# Below-elbow electric arm for adults: one-page brief

**Who and why**
- Adults who have lost a hand below the elbow. They need a dependable three-point grip for daily work, steered by their forearm muscles.
- The product is a complete myoelectric arm: fitted socket, forearm, wrist and tripod hand.

**Grip**
- 90 N pinch at the tips, and 5 kg held there
- 250 N carried on the hooked fingers
- Opens at least 90 mm; full opening or closing within 1 s
- Keeps its grip when power fails

**Wrist**
- The hand can be set at least 140° each way, in steps of 20° or finer. It stays put with 5 kg at the tips and the forearm level.
- The wearer takes the hand off without tools, never by accident.

**Size, mass, power**
- 1,000 g at most, without glove
- 175 mm at most from wrist face to fingertips, in any position
- Stump ends 150 mm or more above the wrist face
- 7.4 V, to suit the clinics' chargers; 800 open-and-close cycles in a 16-hour day; battery comes out by hand

**Must fit**
- 50 mm adult wrist size
- Two skin electrodes, 27 × 18 × 9.5 mm
- Bought inner hand and glove: its rim snaps on a 48 mm seat with a groove 1.4 mm wide and 0.5 mm deep

**Surroundings and standards**
- Sweat, splashes and rain; no immersion
- ISO 22523; skin contact to ISO 10993

**Business**
- 2,000 arms a year, each fitted to its wearer
- Works cost of €1,500 or less, fitter's time excluded
- We have a machine shop, 3D printers, electronics assembly and a fitting workshop. Suppliers stamp, cast, laminate, mould plastics and rubber, weld, cut gears, forge, wind springs, heat-treat and coat.

## Design

## What the grip asks of one motor

The fingers swing 38.7° between shut and open, so 1 s asks for at least 39°/s. The tips part by about 100 mm over that 0.675 rad. A 90 N pinch therefore needs 90 × 0.100 / 0.675 = 13.3 Nm at the fingers, plus friction.

Holding 5 kg between two rubber faces needs a friction of 49 / (2 × 90) = 0.27, which rubber gives.

## Main choices

| Question | Chosen | Alternative, and why it loses |
|---|---|---|
| Drive | One motor; links move the thumb | A motor per digit adds a 38 g motor, a reducer and a lock, against both cost and mass |
| Motor place | On the wrist axis, reaching into the coupling | Below the base plate it pushes the fingers 24.5 mm down: 155 + 24.5 = 180 mm, over the limit |
| First reduction | Friction planetary, 12.7:1 | Toothed, with a 10-tooth module 0.3 sun, it needs a 35 mm ring; the case bore is 24 mm |
| Holding | Wrap-spring lock | A self-locking worm wastes over half the power, and the pinch with it |
| Wrist turn | By the other hand, with clicks | A powered rotator needs a second motor and gearbox |
| Forearm shell | Blown ABS | Hand lamination costs labour on every arm |

## From 11,700 rpm to a pinch

The 22 × 26 mm motor gives 6.0 mNm/A, so 15.6 mNm at the controller's 2.6 A limit. Four stages follow:

- **Friction planetary, 12.7:1.** The 1.5 mm motor shaft is the sun for three 8 mm rollers. A thin ring squeezes them by 0.1 mm and presses each with an estimated 158 N. The traction needed is 15.6 / 0.75 / (3 × 158) = 0.044; the grease should give 0.06.
- **Toothed planetary, 7.8:1,** with 10, 29 and 68 teeth.
- **Face gear, 3:1.** A plain 12-tooth pinion turns a 36-tooth crown wheel. The pinion's position along its axis does not matter, as it would in a bevel pair.
- **Sector, 5:1,** of module 0.7, between the fingers.

That makes 1,482:1. At an estimated 68% efficiency the fingers get 0.0156 × 1,482 × 0.68 = 15.7 Nm, and turn at about 44°/s unloaded. At 1.1 A the motor slows to (7.4 − 1.1 × 1.3) / 0.006 = 995 rad/s, which gives 38.5°/s, just short of the 39°/s asked. One ratio is meant to serve both force and speed, so there is no two-speed shifter to pay for.

The wrap spring sits between the planetaries. It contracts when the motor drives and expands in its drum when the fingers push back. The motor thus needs its peak current only for the last 0.3 s of a grip.

A slip clutch in the crown wheel guards the gears: 2,040 N × 2 faces × 11 mm × 0.1 = 4.5 Nm, or 22.5 Nm at the fingers. The sector then loads the cross shaft with 22.5 / 0.021 / cos 20° = 1,140 N. About two thirds falls on the needle bearing, rated 1,650 N static, and a third on the ball bearing, rated 950 N.

## Three digits that meet

Both fingers come from one forging, faced 3.3° aslant either way. Their tips draw together until the caps stand 2 mm apart, and one oval thumb cap lands on both.

At 90 N the thumb's tail takes 90 × 88 / 8.5 = 930 N from two links, about 60 MPa at their eyes. Its two bronze bushes see about 17 MPa on a 5 mm pin.

The hand shuts on its caps, so it can pinch paper. A 5 mm pin in the sector stops it at full opening.

## A wrist that clicks, stops and lets go

Ten 4 mm balls in the hand run in a hardened track in the forearm. They are unevenly spaced, so all stand over their entry flutes at only one angle, half a turn round. At every other click seven or more hold: 250 / 7 = 36 N each. The coupling's long cylindrical fit takes the bending.

A sprung bolt stops the wrist at 166° either way. Only while its knob is held toward the elbow can the hand turn on to 180° and come off.

Six sprung balls click into 24 notches, 15° apart. They hold 6 × 31 N × 14.5 mm × 1.48 = 4.0 Nm, where 1.48 covers the 45° notch and greased friction. With 5 kg at the tips the wrist has to hold 49 N × 55 to 57 mm = 2.7 to 2.8 Nm. Springs of 22 N would give just 2.8 Nm, and the wrist might turn and drop the load. The stronger springs make the hand harder to take off, since its last click also takes 4.0 Nm while the knob is held.

## Socket, shell and battery

The inner socket is formed over each wearer's stump model. The series shell carries the condyle wings, which the fitter warms and sets. Three screws join the two.

The socket's closed end lies 126 mm above the wrist face, which leaves room below it for the 70 mm long pack. A cycle takes about 1.1 A for 2.0 s and 2.6 A for 0.3 s, or 0.83 mAh. A day takes 800 × 0.83 mAh for movement and 12 mA × 16 h = 190 mAh for electronics: 850 of 900 mAh. A pack aged to 80% holds only 720 mAh, so each arm comes with a second one to swap in; two aged ones hold 2 × 720 = 1,440 mAh.

## Materials and processes at 2,000 a year

| Pieces | Material | Process and what it asks |
|---|---|---|
| Forearm shell | ABS | Blow moulding; 3 mm wall, trimmed and buffed |
| Inner socket | PETG | Vacuum forming, one per wearer |
| Covers, battery frame | ABS | Injection moulding; drafted walls |
| Fingers, thumb, cheeks | Aluminium 7075-T6 | Forging; 3° draft, then facing and reaming |
| Gear case | Aluminium A356 | Investment casting; bores and seats machined |
| Hand coupling, base plate | Aluminium 7075-T6 | Turning, milling, anodising |
| Wrist ring | Aluminium 6061-T6 | Turning, milling, anodising |
| Wrist tracks, notch ring, guard bolt | Stainless 420 | Turning, hardening; tracks ground |
| Plug holder, detent cap | Acetal | Turning, milling |
| Friction ring, rollers, lock drum | 100Cr6 | Turning, hardening, grinding |
| Fine gears, carriers, clutch hub | 42CrMo4 | Turning, then hobbing, broaching or milling |
| Crown wheel | 16MnCr5 | Metal injection moulding, because its flank angle changes across the face; the brief names no supplier for it, so one has to be found or the teeth cut by shaping |
| Cross shaft, pinion, sector | 16MnCr5 | Hobbing, case-hardening |
| Links | Nickel silver | Stamping, reaming |
| Caps; electrode holders | NBR; silicone | Press moulding |

Motor, electrodes, battery, coaxial plug and socket, switch, slip sensor, rolling bearings, disc springs, balls, dowel pins and screws are bought.

Both circuit boards are varnished against sweat and rain, with their sockets masked. The coaxial plug's joints are varnished once they are soldered.

## Wires across a turning joint

Supply, ground, open and close pass through a four-contact coaxial plug on the wrist axis, so no wire twists. In the hand, six wires run beside the motor to the controller under the palm cover. The forearm leads are long enough to be plugged in outside the wrist.

## Assembly and service

The gear stack drops into the case from the wrist end. The base plate closes it against a wave spring. The clutch is built and set on its own hub before it goes on the cross shaft. Fingers, sector, links and thumb go in as one group after the rear cheek and before the front one.

One screw frees the board cover. The wrist unit comes out once the release knob is unscrewed and its retaining ring removed. Three screws free the socket, once the electrodes are pushed in and their leads unplugged from the wrist unit.

## Check against the brief

| Target | Verdict |
|---|---|
| 90 N pinch | To be tested; 106 N on average before friction in the digits, 90 to 100 N expected |
| 5 kg at the tips | To be tested with the pinch |
| 250 N carried | To be tested, socket suspension included |
| 90 mm opening | Met, about 100 mm |
| 1 s | Met only unloaded at 7.4 V, 0.88 s; missed at 1.1 A, 38.7 / 38.5 = 1.01 s, and below about 6.6 V even unloaded; a faster motor winding or a lower ratio has to be worked out against the pinch, then tested with glove and a low battery |
| Grip held without power | Not shown yet; at 90 N the wrap spring has to hold up to 13.3 Nm / 117 = 0.11 Nm; its holding torque is to be worked out and tested |
| 140° each way, 20° steps | Met, 166° and 15° |
| Wrist stays put with 5 kg | Met by calculation, 2.7 to 2.8 Nm against 4.0 Nm; to be tested |
| Hand off without tools, not by accident | No tool is needed and the bolt prevents accidents; to be tested whether one sound hand can hold the knob and turn the wrist against a click of 4.0 Nm |
| 1,000 g | To be checked once the release and guard of steps 1 and 2 have a mass; budget 825 g, full tally nearer 900 g without them |
| 175 mm | Met, 155 mm at the longest position |
| Stump end at 150 mm | Met, the socket's floor lies at 129 mm |
| 7.4 V, 800 cycles, battery out by hand | Met by calculation with both packs, even aged to 80%: 850 of 1,440 mAh; one new pack has just 50 mAh to spare on an estimated current, which is to be measured; a single aged one falls short of 800 cycles |
| 50 mm wrist, electrodes, inner hand | Met at the given sizes; the inner hand's fit over the moving digits is to be tested |
| Sweat and rain; standards | Safety is missed until the release and guard of steps 1 and 2 are worked out; the rest is to be tested; the boards are varnished, and the forearm drains |
| €1,500 | Not costed; one motor, one ratio, the blown shell and the shared finger forging serve it, and the second pack adds to it |

Wear eats the traction margin. The loosest set may need 0.059 of the 0.06 after 0.015 mm of wear. Whether it then still pinches with 90 N is to be tested. This stays open until a stiffer friction ring, or another way to more margin, is worked out.

Trade-offs I accept:

- The coupling takes only this hand.
- The electrodes draw 2 mA until the pack is taken out.

Two safety needs are still missed. The model below has a remedy for neither, and can't be released without both:

1. There is no manual release, and pulling thumb and fingers apart takes about 22.5 × 0.675 / 0.100 = 150 N, plus friction. A dead battery can thus leave someone's fingers trapped, so the drive needs a release that works without power, even when the sound hand is the one caught; its place, mass and cost are to be worked out.
2. Only the inner hand and glove shield the open gears. With those off, the gears can crush a finger, so they need a fixed guard; its room beside the digits is to be worked out.

design.py (build123d, millimetres) builds the pieces and their assembly, and ends with product, the parts list, where each made piece names the folder of its shop programs. Its other words: bodies: what moves as one, the first standing still; joins: how the copies of a body hold; joints: a tree, each at 0 in the pose drawn; after: joints that move first; stops: copies that meet at the end of a range; loops: pins that close a linkage; couples: gears, screws, belts and cables; followers: pushed along until they touch; springs: their two ends; order: each copy with the way it comes from, and how far; show: about six seconds of the product at work; stands: false if it is held, hung or bolted down; mounted: what a wall, door or bench holds; along: threaded on before the wire is fixed; planet: wheels on a carrier; carries: the load of its use; yearly: how many are made in a year; spec: the ratings, loads, sizes and flows of such a product; drives: what moves each axis; tools: tool points with their payload; harnesses: wires and cables with their ends, holds and runs, cut to length. Part 1 of 3:

FILE: design.py
"""Below-elbow myoelectric arm: double socket, quick-disconnect wrist and single-motor tripod hand."""
from functools import cache
from itertools import accumulate
from math import acos, asin, atan2, cos, degrees, dist, exp, hypot, pi, radians, sin, tan

from build123d import *


def polar(radius, angle, centre=(0, 0)):
    return centre[0] + radius * cos(radians(angle)), centre[1] + radius * sin(radians(angle))


def tip_radius(module, count, shift):
    return module * (count / 2 + 1 + shift)


def flank(module, count, shift, backlash, over=0, depth=2.25):
    """An involute flank of 20 degrees from root to tip: (radius, angle from the tooth's middle)."""
    base, tip = module * count / 2 * cos(radians(20)), tip_radius(module, count, shift + over)
    root = tip - depth * module
    half = (pi / 2 + 2 * shift * tan(radians(20)) - backlash / module) / count + tan(radians(20)) - radians(20)
    radii = [root] * (root < base) + [max(root, base) + (tip - max(root, base)) * (k / 4) ** 1.5 for k in range(5)]
    return [(r, degrees(half - tan(acos(min(base / r, 1))) + acos(min(base / r, 1)))) for r in radii]


def plain_ring(inner, outer, height, chamfer=0.3):
    return (inner, 0, chamfer), (outer, 0, chamfer), (outer, height, chamfer), (inner, height, chamfer)


# Heights count from the wrist face, x runs toward the thumb, bearings are angles from +x.
WRIST_HEIGHT = 145.2

# ---- Forearm. Rows: height, back x, front x, half depth.
SHELL = ((0, -25, 25, 25), (15, -26.4, 25.3, 25.7), (40, -30.2, 26, 27.5), (84, -35, 28.5, 31.5), (128, -38.5, 31, 36), (156, -39.5, 33.5, 39.5),
         (172, -39.5, 39.5, 41), (190, -39, 40.5, 41.5), (212, -36.5, 40, 42.5), (230, -33, 39.5, 43.5), (250, -31.5, 39.5, 44), (270, -31.5, 39.5, 42))
SHELL_WALL, SHELL_SPAN = 3, (-5, 270)
WING_DISHES, DISH_DEPTH, DISH_SIZE = ((-99, 242), (95, 242)), 7, (19, 10)  # each wing is dished in over its condyle: bearing, height; half width and height
# Trim lines as (bearing, height), in runs that are each cut from one side: near wing to elbow notch, far rim, far wing, back to near wing.
SHELL_TRIM = {-62: ((-90, 259.5), (-76, 257), (-65, 250), (-59, 238), (-58, 220), (-58, 203), (-53, 189), (-41, 179), (-31, 168.5), (-22, 164.5)),
              28: ((-9, 164.5), (-1, 168.5), (6, 178), (9, 192), (13, 206), (24, 216), (42, 223), (57, 230), (65, 242), (72, 252), (86, 257)),
              118: ((98, 257), (113, 253), (123, 242), (137, 232), (156, 228), (172, 227)),
              208: ((186, 227), (199, 228.5), (209, 232), (217, 237.5), (226, 241), (229, 248), (235, 254.5), (245, 258), (256, 259.5))}
TRIM_LAP = 11  # degrees: the runs end level, and overlap there; the edge is buffed round
# The inner socket is drawn over the model of the wearer's stump, and ends inside the shell's brim
SOCKET_RIM, SOCKET_NOTCH = 222, ((7, 160), (20, 162), (35, 168), (49, 179), (56, 194), (57, 207), (62, 217), (73, 221.5))
SOCKET_TRIM = {45 * hand: [(hand * bearing, z) for bearing, z in (*SOCKET_NOTCH, (88, SOCKET_RIM + 0.5))][::hand] for hand in (-1, 1)}
SOCKET_AT, SOCKET_END, SOCKET_DRAFT, SOCKET_WALL, SOCKET_TOP = (0.6, 0, 158), (28.6, 35, 32), 1.6, 3, 230  # middle and half axes of its round end
ELECTRODE_Z, ADJUSTER_HOLE = 188, 7
ELECTRODE, ELECTRODE_SITES = (18, 27, 9.5), ((-106, 25.4), (92, 26))
HOLDER_STEPS = ((3.5, 0.8, 2), (1.5, 2, 2 + SOCKET_WALL), (3.5, 2 + SOCKET_WALL, 6.5))  # rim, from, to: lip, groove, lip
ELECTRODE_WINDOW = (ELECTRODE[0] + 2 * HOLDER_STEPS[1][0], ELECTRODE[1] + 2 * HOLDER_STEPS[1][0], 3 + HOLDER_STEPS[1][0])
# Screws: bearing, height; and the half width and height of the patch round each where the shell lies on the socket
SOCKET_SCREWS, SEAT_SIZES = ((38, 158), (142, 176), (142, 213)), ((15, 9), (15, 38), (15, 24))
SEAT_GAP, SCREW_HOLE, INSERT_D = 0.2, 4.5, 5
SCREW_GRIP = SEAT_GAP + SHELL_WALL
DRAIN_BEARING, DRAIN_Z, DRAIN_D = 150, 22, 3
TUBE_D, TUBE_WALL, TUBE_FROM, TUBE_TO, TUBE_MITRE, TUBE_BEARING, TUBE_DIP, TUBE_GAP = 21, 1.5, 28, 48, 46, 45, 50, 0.3  # pull-in tube
BATTERY, BATTERY_BEARING, BATTERY_Z, BATTERY_SLOPE = (32, 70, 18), 118, 88, 11  # its sloped end lets it tip out, and go in one way only
FRAME_WALL, FRAME_PLAY, FRAME_FLOOR, BEZEL, BEZEL_Y, BEZEL_SPAN, KEY_RIB = 1.5, 0.3, -17.3, (42, 87), 1.5, (20, 155), 12
MOULD_DRAFT, SHUT_OFF = 0.75, 3
PACK_Z = FRAME_FLOOR + FRAME_PLAY  # the ejector lifts the pack against hook and barb
LATCH_WIDTH, LATCH_Z, LATCH_TOP, LATCH_ROOM, BARB_WIDTH, BARB, HOOK_WIDTH, HOOK = 14, -3.2, 0.2, 2.4, 7, 1, 20, 1.8
CONTACT, CONTACT_Y = (10, 6, 4), -22
EJECTOR_AT, EJECTOR_CUP = (0, 10), 9
EJECTOR_SPRING = dict(wire=0.7, outer=8, active_coils=4, free_length=12, fitted_length=6.3, ends="closed")  # 9 N; tips the latch end out 8 mm
EJECTOR_Z = PACK_Z - EJECTOR_SPRING["fitted_length"]

# ---- Digits, in the side view: (x, height).
SHAFT = (0, -55)  # cross shaft
MODULE, PINION_TEETH, SECTOR_TEETH, CROWN_TEETH, SHIFT, BACKLASH = 0.7, 12, 60, 36, 0.3, 0.05
MESH_BEARING = -63
FINGER_PIVOT = polar(MODULE * (PINION_TEETH + SECTOR_TEETH) / 2, MESH_BEARING, SHAFT)
THUMB_PIVOT, THUMB_BEARING = (27, -50), -60
GRIP_RANGE = (-3.7, 35)
FINGER_THICK, FINGER_GAP = 8.5, 12
DIGIT_WIDTH = FINGER_GAP + 2 * FINGER_THICK
FINGER_OFFSET = (FINGER_GAP + FINGER_THICK) / 2
FORGE_DRAFT, FORGE_CORNER = 3, 2
# Rows from the pivot, as forged: x, y, heading, width, thickness, corner radius.
FINGER = ((0.3, 0, -90, 16.4, 11.6, 2.5), (1, -9, -90, 17, 11.6, 3), (1.5, -16, -87, 17.5, 10.8, 3.5), (2, -23, -85, 18.5, 9.2, 4), (3, -31, -76, 19, 8.5, 4),
          (6, -38, -58, 17, 8.5, 4), (10.5, -44, -50, 14, 8.5, 4), (16, -50.5, -48, 12, 8.5, 4), (21.5, -56.5, -44, 11, 8.5, 4),
          (27, -60.5, -22, 9.5, 8.5, 4), (31, -61.6, 0, 8.5, 8.5, 4))
FINGER_LEAN = 3.3  # degrees: one forging, faced aslant either way, gives both fingers; they draw together so that the thumb lands on both caps
TIP_LEAN = -FINGER[-1][1] * sin(radians(FINGER_LEAN))
THUMB = ((0, -1, 0, 14, 31, 3), (8, -1, 0, 19, 39, 5), (16, -0.7, 0, 18.5, 34, 6), (24, 0, 0, 16, 22, 5.5), (33, 0.5, 0, 14.5, 14, 5),
         (43, 1, 0, 13, 11, 5), (54, 1, 0, 12, 10, 4.6), (63, 0.5, -5, 10, 9, 4.2), (69, -0.5, -14, 8, 8, 3.7), (73, -2, -25, 7, 7, 3.3))
FINGER_PEG, THUMB_PEG, PEG_ROOT, PEG_END, GLUE_GAP = (8, 9), (6.5, 12), 0.5, 3, 0.1  # diameter and length under the caps
FINGER_LAND, FORK_DEPTH, FORK_CORNER = -19, 15, 5
FINGER_CRANK, THUMB_CRANK = (8.5, 20), (8.5, 247)  # radius, bearing on the digit
# Hubs: the circles that they wrap, and their thickness as forged.
FINGER_HUB, THUMB_HUB = (((0, 0, 8.5), (*polar(*FINGER_CRANK), 3.6)), 12.4), (((0, 0, 7.8), (*polar(*THUMB_CRANK), 3.8), (8, -4, 5)), 32)
FINGER_DOWEL, FINGER_SCREW, SCREW_WELL = (-4.5, -5), (2, -12.5), (6, 3.5)
FINGER_HOLES, THUMB_HOLE = (((22.5, -57), (6.5, -16)), 2), ((28.5, 0.5), 2.5)
# Caps: (radius, length) from the mouth to the tip; the thumb's is oval, to meet both fingers.
FINGER_CAP = ((5.2, 0), (5.7, 4.5), (5.2, 8.5), (3.2, 11.5), (0, 12.5))
THUMB_CAP, THUMB_CAP_STRETCH = ((4.6, 0), (7, 4), (7.6, 8.5), (6.6, 13.5), (3.8, 17), (0, 18)), 5
PIVOT_D, PIVOT_HEAD, BUSH_D, DOWEL_D = 5, (6.5, 1), 7, 3

# ---- Palm. Outlines wrap circles (x, height, radius) anticlockwise; a negative radius is a hollow.
CASE_HALF, CHEEK_THICK, CHEEK_RIM, CHEEK_EDGE = 15, 6.2, 3, 1.5  # a cheek's thickness at the pivots and at its rim
PALM_HALF = CASE_HALF + CHEEK_THICK
CHEEK_DOWEL, SPRING_STUD, CHEEK_SCREWS = (6.5, -34.5), (16.5, -34.5), ((14, -43.5), (22.5, -36))
RIB_DOWEL, REAR_DOWEL = (7, -64), (-3, -35.5)  # each cheek sits on two pins far apart; the stud is the rear cheek's second
DOWEL_PROUD, STUD_LENGTH, STUD_SUNK, RIB_DEPTH, CHEEK_SCREW_HOLE, CHEEK_WELL, CHEEK_SEAT = 3.5, 35, 0.2, 4.2, 2.7, 4.8, 3
# From the knuckle over the web and round the thumb's root to the brow.
CHEEK_PALM = ((*FINGER_PIVOT, 9), (29, -84.2, -8), (28.5, -73.4, 2.5), (29, -61.5, -4), (*THUMB_PIVOT, 7.5), (25.5, -37, 5.5))
FRONT_CHEEK = (*CHEEK_PALM, (*CHEEK_DOWEL, 3.3), (0.6, -42, -5))
REAR_CHEEK = (*CHEEK_PALM, (-3, -34.5, 3), (-9.5, -42.5, -3.5), (*SHAFT, 12), (-9.5, -67.5, -3.5), (-3, -68.5, 3), (-1.5, -75.5, -3.5))
# The cheeks' swells and hollows, each blended over those before it: x, height, heading, half length, half width, thickness.
CHEEK_FORMS = {"brow": (18, -44, 0, 13, 12, 6.6), "back rib": (6.5, -60, 85, 18, 4, 7.2), "knuckle": (11, -77.5, 90, 9.5, 8.5, 7.4),
               "ball of the thumb": (*THUMB_PIVOT, THUMB_BEARING, 10, 8, 7.4), "ridge to the thumb": (22, -59, -42, 9, 5.5, 7.3),
               "hollow": (13.3, -61, -70, 8.5, 4.2, 1.8), "web": (20.5, -69.5, -35, 7, 3.6, 2)}
BEARING_DOME = (*SHAFT, 0, 15, 15, 7.6)
THUMB_SWING, SHOULDER_GAP = (-3.5, 40), 0.4  # the thumb's root lies flush with the cheeks, and its shoulders clear them, shut and open
PIN_HOLE = 3.5  # in both cheeks: the thumb's link pin is driven out through them
BASE_D, BASE_BOTTOM, BASE_FLOOR, BASE_TOP = 48, -8, -5, -2
COVER, COVER_HALF, COVER_WALL = ((-6, -9), (-6, -31), (0, -30.3), (23.5, -29.4), (23.5, -12.4)), 19.6, 1.2
COVER_CORNER, COVER_EDGE, COVER_PLAY = 3, 1.5, 0.1  # under a knock, the covers' ends rest on the gear case
COVER_SCREW, COVER_SEAT = (-2.5, -20.5), 1.8
COVER_POST = COVER_HALF - (COVER_SCREW[0] + 2.5 - COVER[0][0]) * tan(radians(MOULD_DRAFT)) - COVER_WALL - CASE_HALF
# Back cover rows: height, back x, half depth, corner radius.
BACK = ((-8.3, -18.5, 18.5, 9), (-24, -18.2, 18.5, 9), (-40, -17.6, 18.5, 8), (-56, -17.2, 18.5, 7), (-72.5, -14.5, 18, 6))
BACK_EDGE, BACK_RIB, BACK_SCREWS = -6.3, 1.5, ((-8.5, -36), (8.5, -36))
SWITCH_AT, SWITCH_SCREW, SWITCH_TRAVEL = (-8.3, -55.5), 9.5, 2  # y, height
SENSOR, SENSOR_AT = (6, 4, 2.6), (27, -64.6, -16)  # slip sensor on a flat of the index finger: x, y, heading
LEAD_AT, LEAD_D = (-9.7, -12.8), 2.4  # where the sensor lead leaves the back cover

# ---- Gear case and what it holds. Half sections are (radius, height[, chamfer]).
CASE_BACK, CASE_WAIST, CASE_PALM, BAY_TOP, BAY_BOTTOM, LUG_X, LUG_CORNER = -13.5, -8.5, 13.5, -11.2, -30.3, 21.5, 7.5
CASE = ((CASE_BACK, BASE_BOTTOM, 0), (CASE_BACK + 1, -39, 1), (CASE_WAIST - 3.2, -43.2, -3.2), (CASE_WAIST + 1, -71, 1), (-2, -73, 3.5),
        (*FINGER_PIVOT, -10), (14, -65.5, 2), (14, -61, 2), (18.8, -54, -5), (18.8, -50, -5), (24, -39, 2), (26, BAY_BOTTOM, 0),
        (LUG_X, BAY_TOP, 0), (LUG_X, BASE_BOTTOM, 0))
CROWN_ROOM, CROWN_FLOOR, CROWN_STEP, SECTOR_FLOOR, SECTOR_STEP = 15.8, 3.4, -48, -4.3, -54
PINION_ROOM, SPRING_SLOT, SPRING_FLOOR = 12, 6.4, 13.8
WIRE_WAY, WIRE_SLOT, WIRE_FLOOR = (16.6, 0), (17, 7.2), -11.6
PLUG_ROOM, PLUG_ROOM_AT = (17, 6, 1.3), (2.2, -12.8)  # under the lug, to put the harness's plug in; y, height
BOARD_SIZE, BOARD_AT, BOARD_SCREWS, POST_D = (30, 14.4, 0.8), (15.25, -20.8), ((-12.5, -4.4), (12.5, 4.7)), 4.5
INSULATOR = (19, 15, 0.2)
BOARD_TAP, BASE_TAP, CHEEK_TAP, COVER_TAP, SWITCH_TAP, DOWEL_DEPTH, KEY_DEPTH = 4.8, 6, 6.5, 4.4, 4, 5.5, 22.2
CASE_SCREWS = [(x, y) for x in (-10.5, 10.5) for y in (-11.5, 11.5)]
BEARING_D, BEARING_WIDTH, JOURNAL = 12.995, 4, 2.504  # ball bearing 695: seat N7, journal m5
REAR_BEARING, REAR_BEARING_SEAT, REAR_JOURNAL = (19, 6), 19.01, 2.502  # ball bearing 635: sliding seat H6, journal k5
RELIEF_D, RELIEF, BOSS_D = 16, 0.3, 21.5
NEEDLE_BEARING, NEEDLE_SEAT, NEEDLE_JOURNAL = (6, 10, 8), 9.98, 2.997  # drawn cup HK0608: seat R6, journal h5
STACK_D, STACK_R, KEY_AT, KEY_D = 24, 11.98, (0, -12.4), 2.6
BUSH_FLOOR, PINION_Z, BEARING_Z, CARRIER_Z, RING_Z, DRUM_Z, FRICTION_Z, FLANGE_Z, MOTOR_Z = -43.7, -43, -38, -34, -31, -26.6, -18.6, -12.3, -9.5
WAVE_WASHER = (23.7, 18.5, 0.8)  # outside, inside, fitted height
CASE_BORES = ((STACK_D, RING_Z - WAVE_WASHER[2]), (18, CARRIER_Z), (BEARING_D, BEARING_Z), (11, BUSH_FLOOR))
NOSE_SEAT = 4.5
NOSE_BUSH = ((1.51, -3.5), (2.265, -3.5, 0.3), (2.265, 0), (3, 0), (3, 0.5), (1.51, 0.5, 0.2))
PINION_TIP = tip_radius(MODULE, PINION_TEETH, SHIFT)
PINION_FOOT, PINION_FACE, PINION_SQUARE, SQUARE_HOLE = 0.8, 4.4, (4, 9, 12), 4.03  # square: across flats, from, to
CROWN_PINION = ((0, -3.8), (1.48, -3.8, 0.3), (1.48, 0), (3.4, 0), (3.4, PINION_FOOT), (PINION_TIP, PINION_FOOT), (PINION_TIP, PINION_FACE),
                (3.4, PINION_FACE), (3.4, 5), (JOURNAL, 5), (JOURNAL, 12, 0.3), (0, 12))
FINE_MODULE, SUN_TEETH, PLANET_TEETH, FINE_SHIFT, FINE_BACKLASH, PLANET_FACE, SUN_LENGTH = 0.3, 10, 29, 0.4, 0.02, 4, 6.5
SUN_TOPPING = 0.1  # modules off the sun's tips, which leaves them 0.11 wide; sun and planets are hardened for 980 MPa on their flanks
SUN_TIP = tip_radius(FINE_MODULE, SUN_TEETH, FINE_SHIFT - SUN_TOPPING)
PILOT_R, PILOT_BORE, PILOT_END = 1.18, 2.38, 12.4  # the sun's pilot centres the roller carrier, and takes the side force of its claw
SUN_FACE, SUN_SEAT = 4.3, 1.6  # its teeth run on, cut down, as the spline of the lock hub
SUN_GEAR = ((0, 0), (SUN_TIP, 0), (SUN_TIP, SUN_FACE), (SUN_SEAT, SUN_FACE), (SUN_SEAT, SUN_LENGTH, 0.2), (PILOT_R, SUN_LENGTH),
            (PILOT_R, PILOT_END, 0.4), (0, PILOT_END))
RING_TEETH, PLANET_ORBIT = SUN_TEETH + 2 * PLANET_TEETH, FINE_MODULE * (SUN_TEETH + PLANET_TEETH) / 2
RING_FORM = (FINE_MODULE, RING_TEETH, -FINE_SHIFT, -FINE_BACKLASH, 0.25, 2.15)
SPLINE_FORM = (FINE_MODULE, SUN_TEETH, FINE_SHIFT, FINE_BACKLASH, -1.12, 1)  # the sun's spline is pressed in, 0.03 tight on its tips
THIRDS = (0, 120, 240)
PIN_SEAT, WHEEL_BORE = 2.98, 3.03  # tight and free on 3 mm dowels
MOTOR_D, MOTOR_LENGTH, MOTOR_SHAFT_D, MOTOR_SCREWS = 22, 26, 1.5, [polar(8.5, 90 + turn) for turn in THIRDS]
MOTOR_END = MOTOR_Z + MOTOR_LENGTH
# The thin ring is the stage's spring. Any ring takes any shaft and rollers with a squeeze of 0.1 +-0.01, and presses each with 158 N (1.7 GPa on the shaft).
# The motor's peak asks a traction of 0.044 of the grease's 0.06 or more, and 0.059 in the loosest set after 0.015 of wear.
ROLLER_D, ROLLER_FACE, TRACK_SQUEEZE, TRACK_WALL, TRACK_WIDTH, TRACK_Z = 8, 3.6, 0.1, 0.85, 4, -16.4
ROLLER_BORE = 3.2  # each roller floats 0.1 on its pin, so the ring's force goes to the shaft alone
TRACK_D, ROLLER_ORBIT = MOTOR_SHAFT_D + 2 * ROLLER_D - TRACK_SQUEEZE, (MOTOR_SHAFT_D + ROLLER_D) / 2
ROLLER_BEARINGS = [60 + turn for turn in THIRDS]
ROLLER_SEATS = [polar(ROLLER_ORBIT, bearing) for bearing in ROLLER_BEARINGS]
ROLLER = plain_ring(ROLLER_BORE / 2, ROLLER_D / 2, ROLLER_FACE, 0.15)
RING_LUG, RING_LUG_HOLE, RING_LUG_BEARING = (2.2, 1.6), 2.6, 60  # a lug's width and height
RING_LUGS = [polar((TRACK_D + TRACK_WALL) / 2, RING_LUG_BEARING + turn) for turn in (0, 180)]
FRICTION_RING = plain_ring(TRACK_D / 2, TRACK_D / 2 + TRACK_WALL, TRACK_WIDTH + RING_LUG[1], 0.2)
RING_SPACER = ((8.9, 0, 0.3), (STACK_R, 0, 0.3), (STACK_R, FLANGE_Z - FRICTION_Z, 0.3), (9.9, FLANGE_Z - FRICTION_Z, 0.3),
               (9.9, TRACK_Z - FRICTION_Z), (8.9, TRACK_Z - FRICTION_Z))
MOTOR_FLANGE = plain_ring(3.51, STACK_R, MOTOR_Z - FLANGE_Z)
RING_BLANK = plain_ring(flank(*RING_FORM)[0][0] - 0.05, STACK_R, DRUM_Z - RING_Z, 0.2)
OUTPUT_CARRIER = ((2, 0), (3.5, 0), (3.5, 0.4), (8.5, 0.4, 0.3), (8.5, 3.1, 0.3), (2, 3.1))
LOCK_PRELOAD = -75  # degrees: wound less far than it sits, the spring presses outward on its drum
DRUM_R, DRUM_FLOOR, LOCK_WIRE, LOCK_PITCH, LOCK_TURNS, TANG_ANGLE, TANG_BEND, TANG_END = 6, 1.5, 0.7, 0.72, 5, 48, 1.05, 3.1
# Each tang has so many degrees of play to the claw and to the hub: the lock works with seated tangs 96 +-16 apart, and springs are gauged to +-10.
TANG_PLAY = 8
LOCK_DRUM = ((3.06, 0), (STACK_R, 0, 0.3), (STACK_R, 8, 0.3), (DRUM_R, 8, 0.5), (DRUM_R, 2.4), (DRUM_R + 0.2, 2.4),
             (DRUM_R + 0.2, DRUM_FLOOR), (3.06, DRUM_FLOOR))
CLAW_R, CLAW_BORE, CLAW_HEIGHT, CLAW_LEAD, CLAW_CORNER, HUB_FLOOR = 4.7, 2.5, 5.5, 0.6, 1.3, 2.2
COIL_SEAT_R, COIL_SEAT, PILOT_BOSS_R, PILOT_BOSS = 5.8, 3.2, 2, 3.5
LOCK_HUB = ((1.25, 0), (3, 0, 0.3), (3, 1.45), (COIL_SEAT_R, 1.45), (COIL_SEAT_R, COIL_SEAT), (CLAW_R, COIL_SEAT), (CLAW_R, HUB_FLOOR + CLAW_HEIGHT, 0.2),
            (CLAW_BORE, HUB_FLOOR + CLAW_HEIGHT), (CLAW_BORE, HUB_FLOOR), (1.25, HUB_FLOOR))
ROLLER_CARRIER = ((CLAW_BORE, -CLAW_HEIGHT), (CLAW_R, -CLAW_HEIGHT, 0.3), (CLAW_R, 0), (7.5, 0, 0.2), (7.5, 2.3, 0.2), (PILOT_BORE / 2, 2.3),
                  (PILOT_BORE / 2, -PILOT_BOSS), (CLAW_BORE, -PILOT_BOSS))
# The cross shaft's heights are y. Its teeth run on, cut down, as the spline of the clutch hub. It has no thread, and a grip bends it with 120 MPa.
SHAFT_TEETH, SPLINE_R, FRONT_BEARING_Y, REAR_BEARING_Y, END_FLOAT = (-4, 3.7), 4.15, -12.6, 13.8, 0.15
REAR_SEAT = CASE_HALF - REAR_BEARING_Y - REAR_BEARING[1]
CROSS_SHAFT = ((0, FRONT_BEARING_Y + END_FLOAT), (NEEDLE_JOURNAL, FRONT_BEARING_Y + END_FLOAT, 0.4), (NEEDLE_JOURNAL, SHAFT_TEETH[0]),
               *((PINION_TIP, y) for y in SHAFT_TEETH), (SPLINE_R, SHAFT_TEETH[1]), (SPLINE_R, REAR_BEARING_Y, 0.4),
               (REAR_JOURNAL, REAR_BEARING_Y), (REAR_JOURNAL, 19.6, 0.3), (0, 19.6))
# The slip clutch is built and set on its own hub, to 4.5 Nm where the current limit gives 3.3: 2040 N on two greased faces at radius 11, friction 0.1.
# It still carries the grip at a friction of 0.073, or after 0.13 of wear, and the nut can follow the springs by 0.2 more (2720 N).
CLUTCH_PLATE, PRESSURE_THICK, DISC_SPRING, DISCS = (25.4, 19, 0.5), 1, (25, 12.2, 1, 0.4), 2  # outside, inside, thickness, fitted cone; nested
CLUTCH_FORM = (MODULE, PINION_TEETH, SHIFT, 0, -1.39, 0.6)  # the hub is pressed on, 0.025 tight on the spline's tips
FLANGE_R, FLANGE_THICK, CLUTCH_HEX, HEX_PLAY, CLUTCH_NUT, NUT_THREAD = 12.4, 1.8, 12.2, 0.05, (16, 2.2), (12, 0.5)
CROWN_FACE, CROWN_INNER, CROWN_OUTER, CROWN_BORE, CROWN_WEB, CROWN_LIP = 3.9, 12.8, 15.2, 7, 1.3, 0.4
FLANGE_Y = SHAFT_TEETH[1] + FLANGE_THICK
CROWN_SEAT, CROWN_BACK, PRESSURE_Y, DISC_Y, NUT_Y = (FLANGE_Y + y for y in accumulate(
    (CLUTCH_PLATE[2], CROWN_WEB, CLUTCH_PLATE[2], PRESSURE_THICK, DISCS * DISC_SPRING[2] + DISC_SPRING[3])))
HEX_FROM, HEX_TO, THREAD_FROM, THREAD_TO = CROWN_BACK - 0.1, DISC_Y - 0.1, NUT_Y - 1, REAR_BEARING_Y - 0.05
CLUTCH_HUB = ((3.65, SHAFT_TEETH[1]), (FLANGE_R, SHAFT_TEETH[1], 0.3), (FLANGE_R, FLANGE_Y), (CROWN_BORE - 0.02, FLANGE_Y), (CROWN_BORE - 0.02, HEX_TO),
              (NUT_THREAD[0] / 2, HEX_TO), (NUT_THREAD[0] / 2, THREAD_TO, 0.5), (3.65, THREAD_TO))
NUT_BLANK = ((NUT_THREAD[0] / 2, 0), (9, 0, 0.3), (9, CLUTCH_NUT[1], 0.3), (NUT_THREAD[0] / 2, CLUTCH_NUT[1]))
CROWN_WHEEL = ((CROWN_BORE, CROWN_SEAT), (CROWN_INNER, CROWN_SEAT), (CROWN_INNER, CROWN_FACE), (CROWN_OUTER, CROWN_FACE),
               (CROWN_OUTER, CROWN_BACK + CROWN_LIP, 0.3), (CROWN_INNER, CROWN_BACK + CROWN_LIP), (CROWN_INNER, CROWN_BACK), (CROWN_BORE, CROWN_BACK))
CROWN_PLAY, CROWN_ROOT, CROWN_ANGLES = 0.12, 0.2, (24, 28, 32, 36, 40)
SECTOR_SPAN, SECTOR_FACE, SECTOR_HOLE = (105, 159), 7, 5.3
# A pin in the sector swings in a recess of the gear case, whose round end stops the open hand (1450 N as the clutch slips).
# The hand shuts on its caps. The other end lies beyond the play and flex of a full pinch, and keeps the teeth in mesh if a cap is lost
STOP_OVERTRAVEL = 1.5
STOP_ORBIT, STOP_BEARING, STOP_PIN, STOP_SEAT, STOP_END, STOP_FLOOR, STOP_FILLET = 15.5, 138, (5, 12), 4.99, -9.1, -9.7, 1
STOP_AT = polar(STOP_ORBIT, STOP_BEARING)
STOP_OPEN, STOP_SHUT = STOP_BEARING - GRIP_RANGE[1] + 0.38, STOP_BEARING - GRIP_RANGE[0] + STOP_OVERTRAVEL - 0.38
STOP_ROOM = [(*polar(radius, STOP_OPEN + share * (STOP_SHUT - STOP_OPEN), FINGER_PIVOT), STOP_PIN[0] / 2 + 0.1)
             for radius, share in ((7, 0.6), (STOP_ORBIT, 0), (STOP_ORBIT + 0.5, 0.2), (STOP_ORBIT + 0.5, 0.8), (STOP_ORBIT, 1))]
SECTOR_TAIL = ((*FINGER_DOWEL, 2.9), (*FINGER_SCREW, 3.6))
SECTOR = (*SECTOR_TAIL, (*polar(*FINGER_CRANK), 3.5), (*polar(10.6, SECTOR_SPAN[0] - 19.3), -3.5), (*polar(26, SECTOR_SPAN[0]), 0),
          (*polar(26, SECTOR_SPAN[1]), 0), (*polar(10.6, SECTOR_SPAN[1] + 19.3), -3.5))
SECTOR_BOSS = (*SECTOR_TAIL, (0, 0, 4.6))
LINK_THICK, LINK_EYE, LINK_WAIST, LINK_HOLE, LINK_Y = 2, 3.4, 4, 3.03, 3.75
BUSH_FLANGE = 0.4
PIVOT_BUSH = ((2.515, -6, 0.2), (3.515, -6, 0.3), (3.515, 0), (4.5, 0), (4.5, BUSH_FLANGE), (2.515, BUSH_FLANGE, 0.2))  # pressing closes its bore by 0.02
CLIP_Z = PIVOT_HEAD[1] - 2 * PALM_HALF - 0.9
PIVOT_PIN = ((0, CLIP_Z - 1.2), (2.485, CLIP_Z - 1.2, 0.4), (2.485, CLIP_Z), (1.6, CLIP_Z), (1.6, CLIP_Z + 0.65), (2.485, CLIP_Z + 0.65),
             (2.485, 0), (3.2, 0), (3.2, PIVOT_HEAD[1], 0.3), (0, PIVOT_HEAD[1]))
HOOK_REACH = 1.8  # from the middle of a pin to the middle of the wire that hooks round it
THUMB_SPRING = dict(wire=0.6, outer=4.6, active_coils=17, free_length=17.6, ends="hooks",  # pulls with 3 N, and 10 N in the open hand
                    fitted_length=round(dist(SPRING_STUD, polar(THUMB_CRANK[0], THUMB_CRANK[1] + THUMB_BEARING, THUMB_PIVOT)) + 2 * HOOK_REACH, 2))

# ---- Wrist, 50 mm adult size
# It is a ball bayonet: half a turn round, the hand's balls stand over the insert's flutes, and the hand slides off or on.
# A sprung bolt stops the wrist one click short of there, either way, unless its knob is held toward the elbow.
RING_R, RING_BORE, RING_SHOULDER, RING_TOP, RELEASE_TURN = 23, 21, 30.5, 32.5, 180
RING_SEAT = (2 * RING_R + 0.2, RING_TOP + 0.5)  # bored in the shell; epoxy fills it, and the ring's grooves
KEY_BEARINGS, KEY_Z, HOLDER_KEY, KEY_SEAT, KEY_SLOT = (6, 126, 195, 310), 32, (2.5, 10), (2.45, 10.2), 2.6  # uneven, so that the holder fits one way
WRIST_RING = ((RING_BORE, -1.5, 0.3), (24.5, -1.5, 0.3), (24.5, 0), (RING_R, 0),
              *(corner for z in (3, 10) for corner in ((RING_R, z), (22.4, z), (22.4, z + 3), (RING_R, z + 3))),
              (RING_R, RING_TOP, 0.6), (19.5, RING_TOP), (19.5, RING_SHOULDER), (RING_BORE, RING_SHOULDER),
              (RING_BORE, 0.4), (21.7, 0.4), (21.7, -0.6), (RING_BORE, -0.6))
RETAINER, RETAINER_Z = (43.3, 38.9, 0.8, 9), -0.6  # outside, inside, thickness, gap
RETAINER_PLAY = 0.15  # to the insert's ground end, so that the ring springs home at any tolerance
INSERT_END = RETAINER_Z + RETAINER[2] + RETAINER_PLAY
PLIER_HOLES, PLIER_HOLE = [polar(20.55, 90 + turn) for turn in (-18, 18)], 0.8
NOTCHES, NOTCH_DEPTH, NOTCH_FROM = 24, 1.6, 13
BALL_D, BALL_Z, BALL_ORBIT, BALL_POCKET, POCKET_END, FLUTE_D = 4, 4.5, 17.3, 4.05, 6.8, 4.4
BALL_STEPS = (1, 7, 12, 15, 22, 27, 31, 34, 40, 44)  # in half notches; uneven, so that seven or more hold at every other click
BALL_BEARINGS = [180 * step / NOTCHES for step in BALL_STEPS]
BALL_SPOTS, FLUTES = ([polar(BALL_ORBIT, bearing + turn) for bearing in BALL_BEARINGS] for turn in (0, RELEASE_TURN))
INSERT_R, INSERT_SEAT, INSERT_NECK, INSERT_TOP, LIP_R, LIP_FOOT, LIP_TOP, KEY_HOLE = 18.5, 20.98, 19.4, 35, 16.6, 24.1, 25.6, 2.55
BALL_TRACK = ((INSERT_R, BALL_Z + 1.9), (19.45, BALL_Z + 0.95), (19.45, BALL_Z - 0.7), (INSERT_R, BALL_Z - 1.65))
COUPLING_INSERT = ((INSERT_R, INSERT_END, 0.6), (INSERT_SEAT, INSERT_END, 0.2), (INSERT_SEAT, 7), (INSERT_NECK, 7), (INSERT_NECK, 28), (INSERT_SEAT, 28),
                   (INSERT_SEAT, RING_SHOULDER, 0.4), (INSERT_NECK, RING_SHOULDER), (INSERT_NECK, INSERT_TOP, 0.2), (INSERT_R, INSERT_TOP, 0.2),
                   (INSERT_R, LIP_TOP), (LIP_R, LIP_TOP), (LIP_R, LIP_FOOT), (INSERT_R, LIP_FOOT), *BALL_TRACK)
RACE_BORE, RACE_R, RACE_TOP = 14.3, 16.17, 8
RACE_GROOVE = ((RACE_R, BALL_Z - 1.72), (15.2, BALL_Z - 0.75), (15.2, BALL_Z + 0.75), (RACE_R, BALL_Z + 1.72))
BALL_RACE = ((RACE_BORE, BASE_FLOOR, 0.4), (RACE_R, BASE_FLOOR, 0.2), *RACE_GROOVE, (RACE_R, RACE_TOP, 0.2), (RACE_BORE, RACE_TOP, 0.4))
CAGE_R, CAGE_BORE, CAGE_CEILING, CAGE_SHOULDER, HEAD_R, CAGE_TOP, SOCKET_HOLE = 18.47, 16.2, 21.4, 24, 16.2, 25.4, 12.6
HAND_COUPLING = ((CAGE_BORE, BASE_FLOOR, 0.3), (22.77, BASE_FLOOR, 0.3), (22.77, BASE_TOP, 0.2), (CAGE_R, BASE_TOP), (CAGE_R, CAGE_SHOULDER, 0.6),
                 (HEAD_R, CAGE_SHOULDER), (HEAD_R, CAGE_TOP, 0.4), (SOCKET_HOLE / 2, CAGE_TOP), (SOCKET_HOLE / 2, CAGE_CEILING),
                 (15.4, CAGE_CEILING), (15.4, RACE_TOP), (CAGE_BORE, RACE_TOP))
COUPLING_SCREWS = [polar(20.5, bearing) for bearing in (-70, 70, 180)]  # uneven, so that it fits one way
SOCKET_PEG, PEG_HOLE = (0, 9), 2.5  # the coaxial socket floats 0.3 each way, and centres itself on the plug
# The notch ring stays in the forearm, where the lip takes the detent springs; its dogs stand in a slot across the coupling's head.
DOG_SLOT, DOG_SLOT_FLOOR, DOG_LEAD, DOG_WIDTH, DOG_R, DOG_END, RIM_BORE, RIM_R, RIM_TOP = 6, 23.2, 0.5, 5.9, 15.8, 23.5, 8.5, 18.46, 28.8
NOTCH_RING = ((RIM_BORE, DOG_END), (DOG_R, DOG_END, 0.3), (DOG_R, LIP_TOP), (RIM_R, LIP_TOP, 0.4), (RIM_R, RIM_TOP), (RIM_BORE, RIM_TOP))
HOLDER_Z, HOLDER_R, DETENT_SEAT, HOLDER_TOP, DETENT_ORBIT, BALL_PLAY = 29, 18.45, 40.5, 45.5, 14.5, 0.1
DETENTS, DETENT_Z = [polar(DETENT_ORBIT, turn) for turn in range(45, 360, 60)], RIM_TOP - NOTCH_DEPTH + BALL_D / 2 / sin(radians(45))
DETENT_SPRING = dict(wire=0.75, outer=3.9, active_coils=7, free_length=11, fitted_length=8.86, ends="closed")  # 31 N each: a greased click takes 4.0 Nm
# The guard bolt's nose runs in a groove of the notch ring, and meets its upright ends.
WRIST_RANGE = (-166, 166)
GUARD_D, GUARD_NOSE, GUARD_ORBIT, GUARD_BEARING, GUARD_FLOOR, GUARD_TOP, GUARD_LIFT, GUARD_SEAT, GUARD_PLAY = 5, 3, 11, 75, 27.4, 39.3, 1.9, 44.5, 0.2
GUARD_AT, GUARD_SWING = polar(GUARD_ORBIT, GUARD_BEARING), WRIST_RANGE[1] - degrees(GUARD_PLAY / GUARD_ORBIT)
GUARD_GROOVE = (GUARD_BEARING - GUARD_SWING, 2 * GUARD_SWING)  # start, arc
GUARD_SPRING = dict(wire=0.4, outer=4.6, active_coils=4, free_length=8, fitted_length=round(GUARD_SEAT - GUARD_TOP, 1), ends="closed")  # 2.5 to 4 N
GUARD_BOLT = ((0, GUARD_FLOOR), (GUARD_NOSE / 2, GUARD_FLOOR, 0.15), (GUARD_NOSE / 2, HOLDER_Z + 0.1), (GUARD_D / 2, HOLDER_Z + 0.1, 0.2),
              (GUARD_D / 2, GUARD_TOP, 0.2), (0, GUARD_TOP))
# The release knob's lengths count from the bolt's axis; it is screwed in through a hole in the shell.
KNOB_Z, KNOB_THREAD, KNOB_TIP, KNOB_STEM, KNOB_SLOT, KNOB_D, KNOB_FROM, KNOB_TO = 36.9, (2.5, 0.45), -2, 3.4, 4, 8, 16.6, 19.6
KNOB_RUN_OUT, KNOB_MOUTH, KNOB_HOLE = 1, (2.6, 1.1), 5.6  # the stud's plain end, its room in the bolt, and the stem's in the shell
RELEASE_KNOB = ((0, KNOB_TIP), (KNOB_THREAD[0] / 2, KNOB_TIP, 0.3), (KNOB_THREAD[0] / 2, GUARD_D / 2), (KNOB_STEM / 2, GUARD_D / 2),
                (KNOB_STEM / 2, KNOB_FROM), (KNOB_D / 2, KNOB_FROM, 0.3), (KNOB_D / 2, KNOB_TO, 1), (0, KNOB_TO))
PLUG_R, PLUG_NECK, PLUG_FLANGE, PLUG_PINS = 5.5, 34.5, (7, 1.5), [(x, y) for x in (-1.27, 1.27) for y in (1.27, -1.27)]
PLUG_HOLDER = ((6.6, HOLDER_Z, 0.3), (HOLDER_R, HOLDER_Z, 0.3), (HOLDER_R, DETENT_SEAT, 0.3), (PLUG_R + 0.03, DETENT_SEAT, 0.3),
               (PLUG_R + 0.03, PLUG_NECK), (6.6, PLUG_NECK))
DETENT_CAP = ((PLUG_FLANGE[0] + 0.3, DETENT_SEAT), (HOLDER_R, DETENT_SEAT, 0.3), (HOLDER_R, HOLDER_TOP, 0.4), (PLUG_R + 0.25, HOLDER_TOP, 0.3),
              (PLUG_R + 0.25, DETENT_SEAT + PLUG_FLANGE[1]), (PLUG_FLANGE[0] + 0.3, DETENT_SEAT + PLUG_FLANGE[1]))
CAP_TAP, CAP_SINK, CAP_SCREWS = 6.5, 4.9, [polar(15.4, 20 + turn) for turn in THIRDS]
WRIST_BOARD, WRIST_BOARD_SCREWS = (36, 1.6), [polar(DETENT_ORBIT, 90 + turn) for turn in THIRDS]
BASE_GROOVE = ((BASE_D / 2, -7), (BASE_D / 2 - 0.5, -7), (BASE_D / 2 - 0.5, -5.6), (BASE_D / 2, -5.6))  # takes the rim of the inner hand
BASE_PLATE = ((11.1, MOTOR_Z), (STACK_R, MOTOR_Z, 0.3), (STACK_R, BASE_BOTTOM), (BASE_D / 2, BASE_BOTTOM, 0.5), *BASE_GROOVE,
              (BASE_D / 2, BASE_TOP, 0.3), (22.8, BASE_TOP, 0.3), (22.8, BASE_FLOOR), (11.1, BASE_FLOOR, 0.3))
BASE_WAY, BASE_SLOT = (15.6, 0), (14, 7)


# ---------------------------------------------------------------- sketches and features
def wrapped(circles, plane=Plane.XY):
    """The face inside a band laid anticlockwise round circles (x, y, radius)."""
    runs = []
    for a, b in zip(circles, (*circles[1:], circles[0])):
        heading = degrees(atan2(b[1] - a[1], b[0] - a[0]) - asin((b[2] - a[2]) / dist(a[:2], b[:2])))
        runs.append((polar(a[2], heading - 90, a), polar(b[2], heading - 90, b), heading))
    with BuildSketch(plane) as face:
        with BuildLine():
            for (start, end, heading), following in zip(runs, runs[1:] + runs[:1]):
                Line(start, end)
                if dist(end, following[0]) > 1e-6:
                    TangentArc(end, following[0], tangent=polar(1, heading))
        make_face()
    return face.sketch


def chamfered(profile):
    """A half section's corners (radius, height); a third number breaks that corner."""
    corners = []
    for before, corner, after in zip((profile[-1], *profile), profile, (*profile[1:], profile[0])):
        for toward in (before, after) if len(corner) > 2 else ():
            corners.append(tuple(c + (t - c) * corner[2] / dist(corner[:2], toward[:2]) for c, t in zip(corner[:2], toward)))
        corners += [corner] * (len(corner) == 2)
    return corners


def half_section(profile):
    with BuildSketch(Plane.XZ) as face:
        Polygon(*chamfered(profile), align=None)
    return face.sketch


def toothed(module, count, *form):
    """A gear's face, with a tooth on +x."""
    side = flank(module, count, *form)
    with BuildLine(mode=Mode.PRIVATE) as tooth:
        for hand in (-1, 1):
            points = [polar(r, hand * angle) for r, angle in side]
            Spline(*points[-5:])
            if len(points) > 5:
                Line(*points[:2])
        CenterArc((0, 0), side[-1][0], -side[-1][1], 2 * side[-1][1])
        CenterArc((0, 0), side[0][0], side[0][1], 360 / count - 2 * side[0][1])
    with BuildSketch() as face:
        make_face([edge.rotate(Axis.Z, 360 * k / count) for k in range(count) for edge in tooth.edges()])
    return face.sketch


def slab(face, start, end, mode=Mode.ADD):
    """A face drawn on the xy plane, extruded between two heights."""
    extrude(Pos(0, 0, start) * face, end - start, dir=(0, 0, 1), mode=mode)


def pad(plane, width, length, corner, start, end, mode=Mode.ADD, taper=0):
    """A rounded block between two heights above a plane."""
    with BuildSketch(plane.offset(start)) as face:
        RectangleRounded(width, length, corner) if corner else Rectangle(width, length)
    extrude(face.sketch, end - start, dir=plane.z_dir, taper=taper, mode=mode)


def rod(plane, spots, d, start, end, mode=Mode.ADD):
    """Cylinders between two heights above a plane."""
    with Locations(plane.offset((start + end) / 2)), Locations(*spots):
        Cylinder(d / 2, abs(end - start), mode=mode)


def bore(plane, spots, d, start, end):
    rod(plane, spots, d, start, end, Mode.SUBTRACT)


def sink(plane, spots, d):
    """90 degree countersinks, d across at the plane."""
    with Locations(plane), Locations(*spots):
        Cone(0, d / 2, d / 2, align=(Align.CENTER, Align.CENTER, Align.MAX), mode=Mode.SUBTRACT)


def drilled(plane, spots, d, depth):
    """Blind holes that end in the drill's point."""
    bore(plane, spots, d, 0, -depth)
    with Locations(plane.offset(-depth)), Locations(*spots):
        Cone(0, d / 2, 0.3 * d, align=(Align.CENTER, Align.CENTER, Align.MAX), mode=Mode.SUBTRACT)


def tapped(plane, spots, d, depth):
    """Blind threads, drilled two pitches deeper."""
    bore(plane, spots, d, 0, -depth)
    drilled(plane, spots, d - PITCH[d], depth + 2 * PITCH[d])


def level(z, way=1):
    """The plane at a height, looking up or (mirrored in y) down."""
    return Plane((0, 0, z), (1, 0, 0), (0, 0, way))


def facing(bearing, radius, z):
    """An upright plane that looks outward from the axis."""
    return Plane((*polar(radius, bearing), z), (*polar(1, bearing + 90), 0), (*polar(1, bearing), 0))


def eased(rows, z):
    """The row at a height, on curves through the rows that never overshoot them."""
    k = max(i for i in range(len(rows) - 1) if rows[i][0] <= z)
    step = rows[k + 1][0] - rows[k][0]
    t, row = (z - rows[k][0]) / step, []
    for c in (1, 2, 3):
        rates = [(b[c] - a[c]) / (b[0] - a[0]) for a, b in zip(rows, rows[1:])]
        slopes = [rates[0], *(2 * p * q / (p + q) if p * q > 0 else 0 for p, q in zip(rates, rates[1:])), rates[-1]]
        row.append((1 + 2 * t) * (1 - t) ** 2 * rows[k][c] + t * t * (3 - 2 * t) * rows[k + 1][c]
                   + step * t * (1 - t) * ((1 - t) * slopes[k] - t * slopes[k + 1]))
    return row


def touching(skin, bearing, z):
    """The plane that touches a skin."""
    across, up = skin(bearing + 1, z) - skin(bearing - 1, z), skin(bearing, z + 1) - skin(bearing, z - 1)
    return Plane(skin(bearing, z), across, across.cross(up))


def under(skin, bearing, z, depth):
    """The point at the same height that lies so deep under a skin."""
    out = touching(skin, bearing, z).z_dir
    return skin(bearing, z) - Vector(out.X, out.Y) * (depth / (1 - out.Z ** 2))


def socket_skin(bearing, z):
    flare = (z - SOCKET_AT[2]) * tan(radians(SOCKET_DRAFT))
    return Vector(SOCKET_AT[0] + (SOCKET_END[0] + flare) * cos(radians(bearing)), (SOCKET_END[1] + flare) * sin(radians(bearing)), z)


@cache
def shell_skin(bearing, z):
    """A point of the shell's outside: the rows' ellipse, dished at the wings and drawn in at the socket's screws."""
    def off(spot, width, height):
        return hypot(radians((bearing - spot[0] + 180) % 360 - 180) * half / width, (z - spot[1]) / height)
    back, front, half = eased(SHELL, max(z, 0))
    dish = sum(DISH_DEPTH * exp(-off(spot, *DISH_SIZE) ** 2) for spot in WING_DISHES)
    point = Vector((back + front) / 2 + ((front - back) / 2 - dish) * cos(radians(bearing)), (half - dish) * sin(radians(bearing)), z)
    for spot, size in zip(SOCKET_SCREWS, SEAT_SIZES):
        if (away := off(spot, *size)) < 2:
            point += (under(socket_skin, bearing, z, -SEAT_GAP - SHELL_WALL) - point) * exp(-away ** 3)
    return point


@cache
def limb(inset=0, span=SHELL_SPAN):
    """The forearm's body, so far under its skin."""
    with BuildPart() as body:
        for z in range(span[0], span[1] + 1, 5):
            with BuildSketch(level(z)):
                with BuildLine():
                    ring = [under(shell_skin, 170 + turn, z, inset) - Vector(0, 0, z) for turn in range(0, 360, 9)]
                    add(Edge.make_spline(ring, periodic=True, parameters=list(range(len(ring) + 1))))
                make_face()
        loft()
    return body.part


@cache
def socket_body(inset=0):
    """A round end and a slight flare, with flats for the electrodes and the pull-in tube."""
    wide, deep, high = (half - inset for half in SOCKET_END)
    rows = [(-high * sin(radians(turn)), wide * cos(radians(turn)), deep * cos(radians(turn))) for turn in range(80, 0, -10)]
    rows += [(z, wide + z * tan(radians(SOCKET_DRAFT)), deep + z * tan(radians(SOCKET_DRAFT))) for z in range(0, SOCKET_TOP - SOCKET_AT[2] + 1, 6)]
    with BuildPart() as body:
        for z, *halves in rows:
            with BuildSketch(Plane(SOCKET_AT).offset(z)):
                Ellipse(*halves, rotation=180)
        loft()
        for plane in (*ELECTRODE_FLATS, TUBE_PLANE.offset(TUBE_FROM - TUBE_GAP)):
            split(bisect_by=plane.offset(-inset), keep=Keep.BOTTOM)
    return body.part

def trim_waste(skin, wall, side, run):
    """What one run of a trim line cuts off, as it is seen from its side."""
    (first, start), (last, end) = run[0], run[-1]
    points = [tuple(facing(side, 0, 0).to_local_coords(under(skin, *spot, wall / 2)))[:2] for spot in ((first - TRIM_LAP, start), *run, (last + TRIM_LAP, end))]
    left, right, top = points[0][0] - wall, points[-1][0] + wall, SHELL_SPAN[1] + 1
    with BuildSketch() as waste:
        with BuildLine():
            Spline(*points[1:-1], tangents=((1, 0), (1, 0)), tangent_scalars=(1, 1))
            Polyline(*points[-2:], (right, end + 2 * wall), (right, top), (left, top), (left, start + 2 * wall), *points[:2])
        make_face()
    return waste.sketch


def trim_brim(skin, wall, runs):
    for side, run in runs.items():
        extrude(facing(side, 0, 0) * trim_waste(skin, wall, side, run), 60, dir=(*polar(1, side), 0), mode=Mode.SUBTRACT)


def across(row):
    """The plane across a digit at one of its rows."""
    return Plane((*row[:2], 0), (*polar(1, row[2] + 90), 0), (*polar(1, row[2]), 0))


def peg_body(d, length, play=0):
    with BuildPart() as peg:
        rod(Plane.XY, AXIS, d + play, 0, length + play)
        fillet(peg.edges().sort_by(Axis.Z)[-1], PEG_END)
    return peg.part


@cache
def digit(rows, hub, peg):
    """A forging, parted on its middle plane: a hub, a shank lofted through the rows, and the peg that takes the cap."""
    with BuildPart() as body:
        extrude(wrapped(hub[0]), hub[1] / 2, dir=(0, 0, 1), taper=FORGE_DRAFT)
        fillet(body.edges().group_by(Axis.Z)[-1], FORGE_CORNER)
        mirror(about=Plane.XY)
        for row in rows:
            width, thick, corner = row[3:]
            crest = (width - thick * tan(radians(FORGE_DRAFT))) / 2
            side = ((crest, -thick / 2), (width / 2, 0), (crest, thick / 2))
            with BuildSketch(across(row)) as section:
                Polygon(*side, *((-x, -y) for x, y in side), align=None)
                fillet(section.vertices().filter_by(lambda vertex: abs(vertex.Y) > 1), corner)
        loft()
        extrude(section.sketch, PEG_ROOT, dir=across(rows[-1]).z_dir, taper=45)
        add(across(rows[-1]) * peg_body(*peg))
    return body.part


@cache
def cheek_body(outline, *more_forms):
    """A forged cheek on its inner face: the drafted outline under a sculpted skin, rounded all round."""
    def thickness(x, y):
        thick = CHEEK_RIM
        for *spot, heading, length, width, crest in (*CHEEK_FORMS.values(), *more_forms):
            along, aside, _ = (Vector(x, y) - Vector(spot)).rotate(Axis.Z, -heading)
            thick += (crest - thick) * exp(-hypot(along / length, aside / width) ** 3)
        return thick
    with BuildPart() as body:
        for y in range(-90, -26, 2):
            with BuildSketch(Plane.XZ.offset(-y)):
                with BuildLine():
                    skin = [(x, thickness(x, y)) for x in range(-15, 40, 2)]
                    add(Edge.make_spline(skin, parameters=[x for x, _ in skin]))
                    Polyline(skin[0], (skin[0][0], -1), (skin[-1][0], -1), skin[-1])
                make_face()
        loft()
        extrude(wrapped(outline), CHEEK_THICK + 2, dir=(0, 0, 1), taper=FORGE_DRAFT, mode=Mode.INTERSECT)
        fillet(body.faces().sort_by(SortBy.AREA).filter_by(GeomType.BSPLINE)[-1].edges(), CHEEK_EDGE)
    return body.part


@cache
def cap_body(profile, stretch=0):
    """A turned dome, its two halves drawn apart along y by the stretch."""
    with BuildPart() as body:
        with BuildSketch(Plane.XZ.offset(-stretch / 2)):
            with BuildLine():
                Spline(*profile, tangents=(Vector(profile[1]) - Vector(profile[0]), (-1, 0)))
                Polyline(profile[-1], (0, 0), profile[0])
            make_face()
        revolve(axis=Axis((0, stretch / 2, 0), (0, 0, 1)), revolution_arc=180 if stretch else 360)
        if stretch:
            extrude(body.faces().filter_by(Plane.XZ), stretch / 2, dir=(0, -1, 0))
            mirror(about=Plane.XZ)
    return body.part


AXIS = ((0, 0),)
PITCH = {2: 0.4, 2.5: 0.45, 3: 0.5}
ELECTRODE_PLANES = [Plane(Pos(SOCKET_AT[0], 0) * facing(*site, ELECTRODE_Z).location * Rot(SOCKET_DRAFT, 0, 0)) for site in ELECTRODE_SITES]
ELECTRODE_FLATS = [plane.offset(HOLDER_STEPS[1][2]) for plane in ELECTRODE_PLANES]
SOCKET_SCREW_PLANES = [touching(socket_skin, *spot) for spot in SOCKET_SCREWS]
SHELL_BRIM, SOCKET_BRIM = (shell_skin, SHELL_WALL, SHELL_TRIM), (socket_skin, SOCKET_WALL, SOCKET_TRIM)
BATTERY_PLANE = touching(shell_skin, BATTERY_BEARING, BATTERY_Z)
WINDOW_PLANE = Plane(Pos(BATTERY_PLANE.offset(-4).origin) * facing(BATTERY_BEARING, 0, 0).location)
PACK_SLOPE = Plane((0, BATTERY[1] / 2, LATCH_Z - 1.5), z_dir=(0, *polar(1, -BATTERY_SLOPE)))
FRAME_SIZE = [size + 2 * (FRAME_PLAY + FRAME_WALL) for size in BATTERY[:2]]
TUBE_PLANE = Plane(SOCKET_AT, (*polar(sin(radians(TUBE_DIP)), TUBE_BEARING), cos(radians(TUBE_DIP))),
                   (*polar(cos(radians(TUBE_DIP)), TUBE_BEARING), -sin(radians(TUBE_DIP))))
FINGER_PIN = polar(*FINGER_CRANK, FINGER_PIVOT)
THUMB_PIN = polar(THUMB_CRANK[0], THUMB_CRANK[1] + THUMB_BEARING, THUMB_PIVOT)
FINGER_DOWELS = (polar(*FINGER_CRANK), FINGER_DOWEL)
SENSOR_PLANE = Plane((*SENSOR_AT[:2], -TIP_LEAN), (*polar(1, SENSOR_AT[2]), 0), (*polar(1, SENSOR_AT[2] - 90), 0))


def finger_body():
    return digit(FINGER, FINGER_HUB, FINGER_PEG)


def thumb_body():
    return digit(THUMB, THUMB_HUB, THUMB_PEG)


def thumb_shoulder():
    """What the cheeks sweep on the thumb's sides."""
    shut, wide = THUMB_SWING
    circles = [(*tuple((Vector(x, y) - Vector(THUMB_PIVOT)).rotate(Axis.Z, -THUMB_BEARING - turn))[:2], radius + SHOULDER_GAP)
               for (x, y, radius), turn in zip(CHEEK_PALM[2:], (shut, shut, 0, wide))]
    return wrapped((*circles, (-15, -15, 0)))


def hood(mouth, front, half, corner, draft):
    """A cover's plan: open at one x, drawn in and rounded toward the other."""
    narrow = half - abs(front - mouth) * tan(radians(draft))
    corners = ((mouth, -half), (front, -narrow), (front, narrow), (mouth, half))
    with BuildSketch() as plan:
        Polygon(*(corners if front > mouth else corners[::-1]), align=None)
        fillet(plan.vertices().filter_by_position(Axis.X, front - 0.1, front + 0.1), corner)
    return plan.sketch


def cover_body(inset=0):
    side = [(x - inset * (k > 2), z + inset * (1 if 0 < k < 4 else -1), 0) for k, (x, z) in enumerate(COVER)]
    with BuildPart() as body:
        extrude(wrapped(side, Plane.XZ), COVER_HALF, both=True)
        slab(hood(side[0][0], side[-1][0], COVER_HALF - inset, COVER_CORNER - inset, MOULD_DRAFT), COVER[1][1], 0, Mode.INTERSECT)
        fillet([edge for edge in body.edges() if abs(edge.center().Y) > CASE_HALF and abs((edge % 0.5).Z) < 0.5], COVER_EDGE - inset)
    return body.part


def back_body(inset=0, rib=0):
    with BuildPart() as body:
        for z, back, half, corner in BACK:
            with BuildSketch(level(z)):
                add(hood(BACK_EDGE, back + inset, half - inset, corner - inset, SHUT_OFF))
        loft()
        for (z, *_), way in ((BACK[0], -1), (BACK[-1], 1)):
            split(bisect_by=Plane((BACK_EDGE + 1, 0, z + way * rib), z_dir=(tan(radians(SHUT_OFF)), 0, way)))
    return body.part


FRONT, REAR = Plane.XZ.offset(CASE_HALF), Plane((0, CASE_HALF, 0), (-1, 0, 0), (0, 1, 0))
BOARD_PLANE = facing(0, *BOARD_AT)
SWITCH_PLANE = Plane((CASE_WAIST, *SWITCH_AT), (0, -1, 0), (-1, 0, 0))
SWITCH_SCREWS = ((0, -SWITCH_SCREW), (0, SWITCH_SCREW))
BACK_PLANE = facing(180, -CASE_BACK, 0)
KEY_PLANES = [facing(bearing, 20.8, KEY_Z) for bearing in KEY_BEARINGS]
KNOB_PLANE = facing(0, 0, KNOB_Z)
KNOB_HOLE_PLANE, DRAIN_PLANE = facing(GUARD_BEARING, 0, KNOB_Z + GUARD_LIFT + (KNOB_STEM - KNOB_HOLE) / 2), facing(DRAIN_BEARING, 0, DRAIN_Z)
LINK_LENGTH = dist(FINGER_PIN, THUMB_PIN)


def from_behind(spots):
    return [(-x, z) for x, z in spots]


def crown_gap():
    """Sections of a crown wheel's tooth space from the inside out: radius, height of the vee's point, half its angle."""
    base, ratio = MODULE * PINION_TEETH / 2 * cos(radians(20)), CROWN_TEETH / PINION_TEETH
    root_half = radians(flank(MODULE, PINION_TEETH, SHIFT, -CROWN_PLAY)[0][1])
    rows = []
    for angle in CROWN_ANGLES:
        slope, rolling = tan(radians(angle)), base / cos(radians(angle))
        rows.append((ratio * rolling, rolling * (1 + (root_half - slope + radians(angle)) / slope), angle))
    return [(CROWN_INNER - 0.3, *rows[0][1:]), *rows]
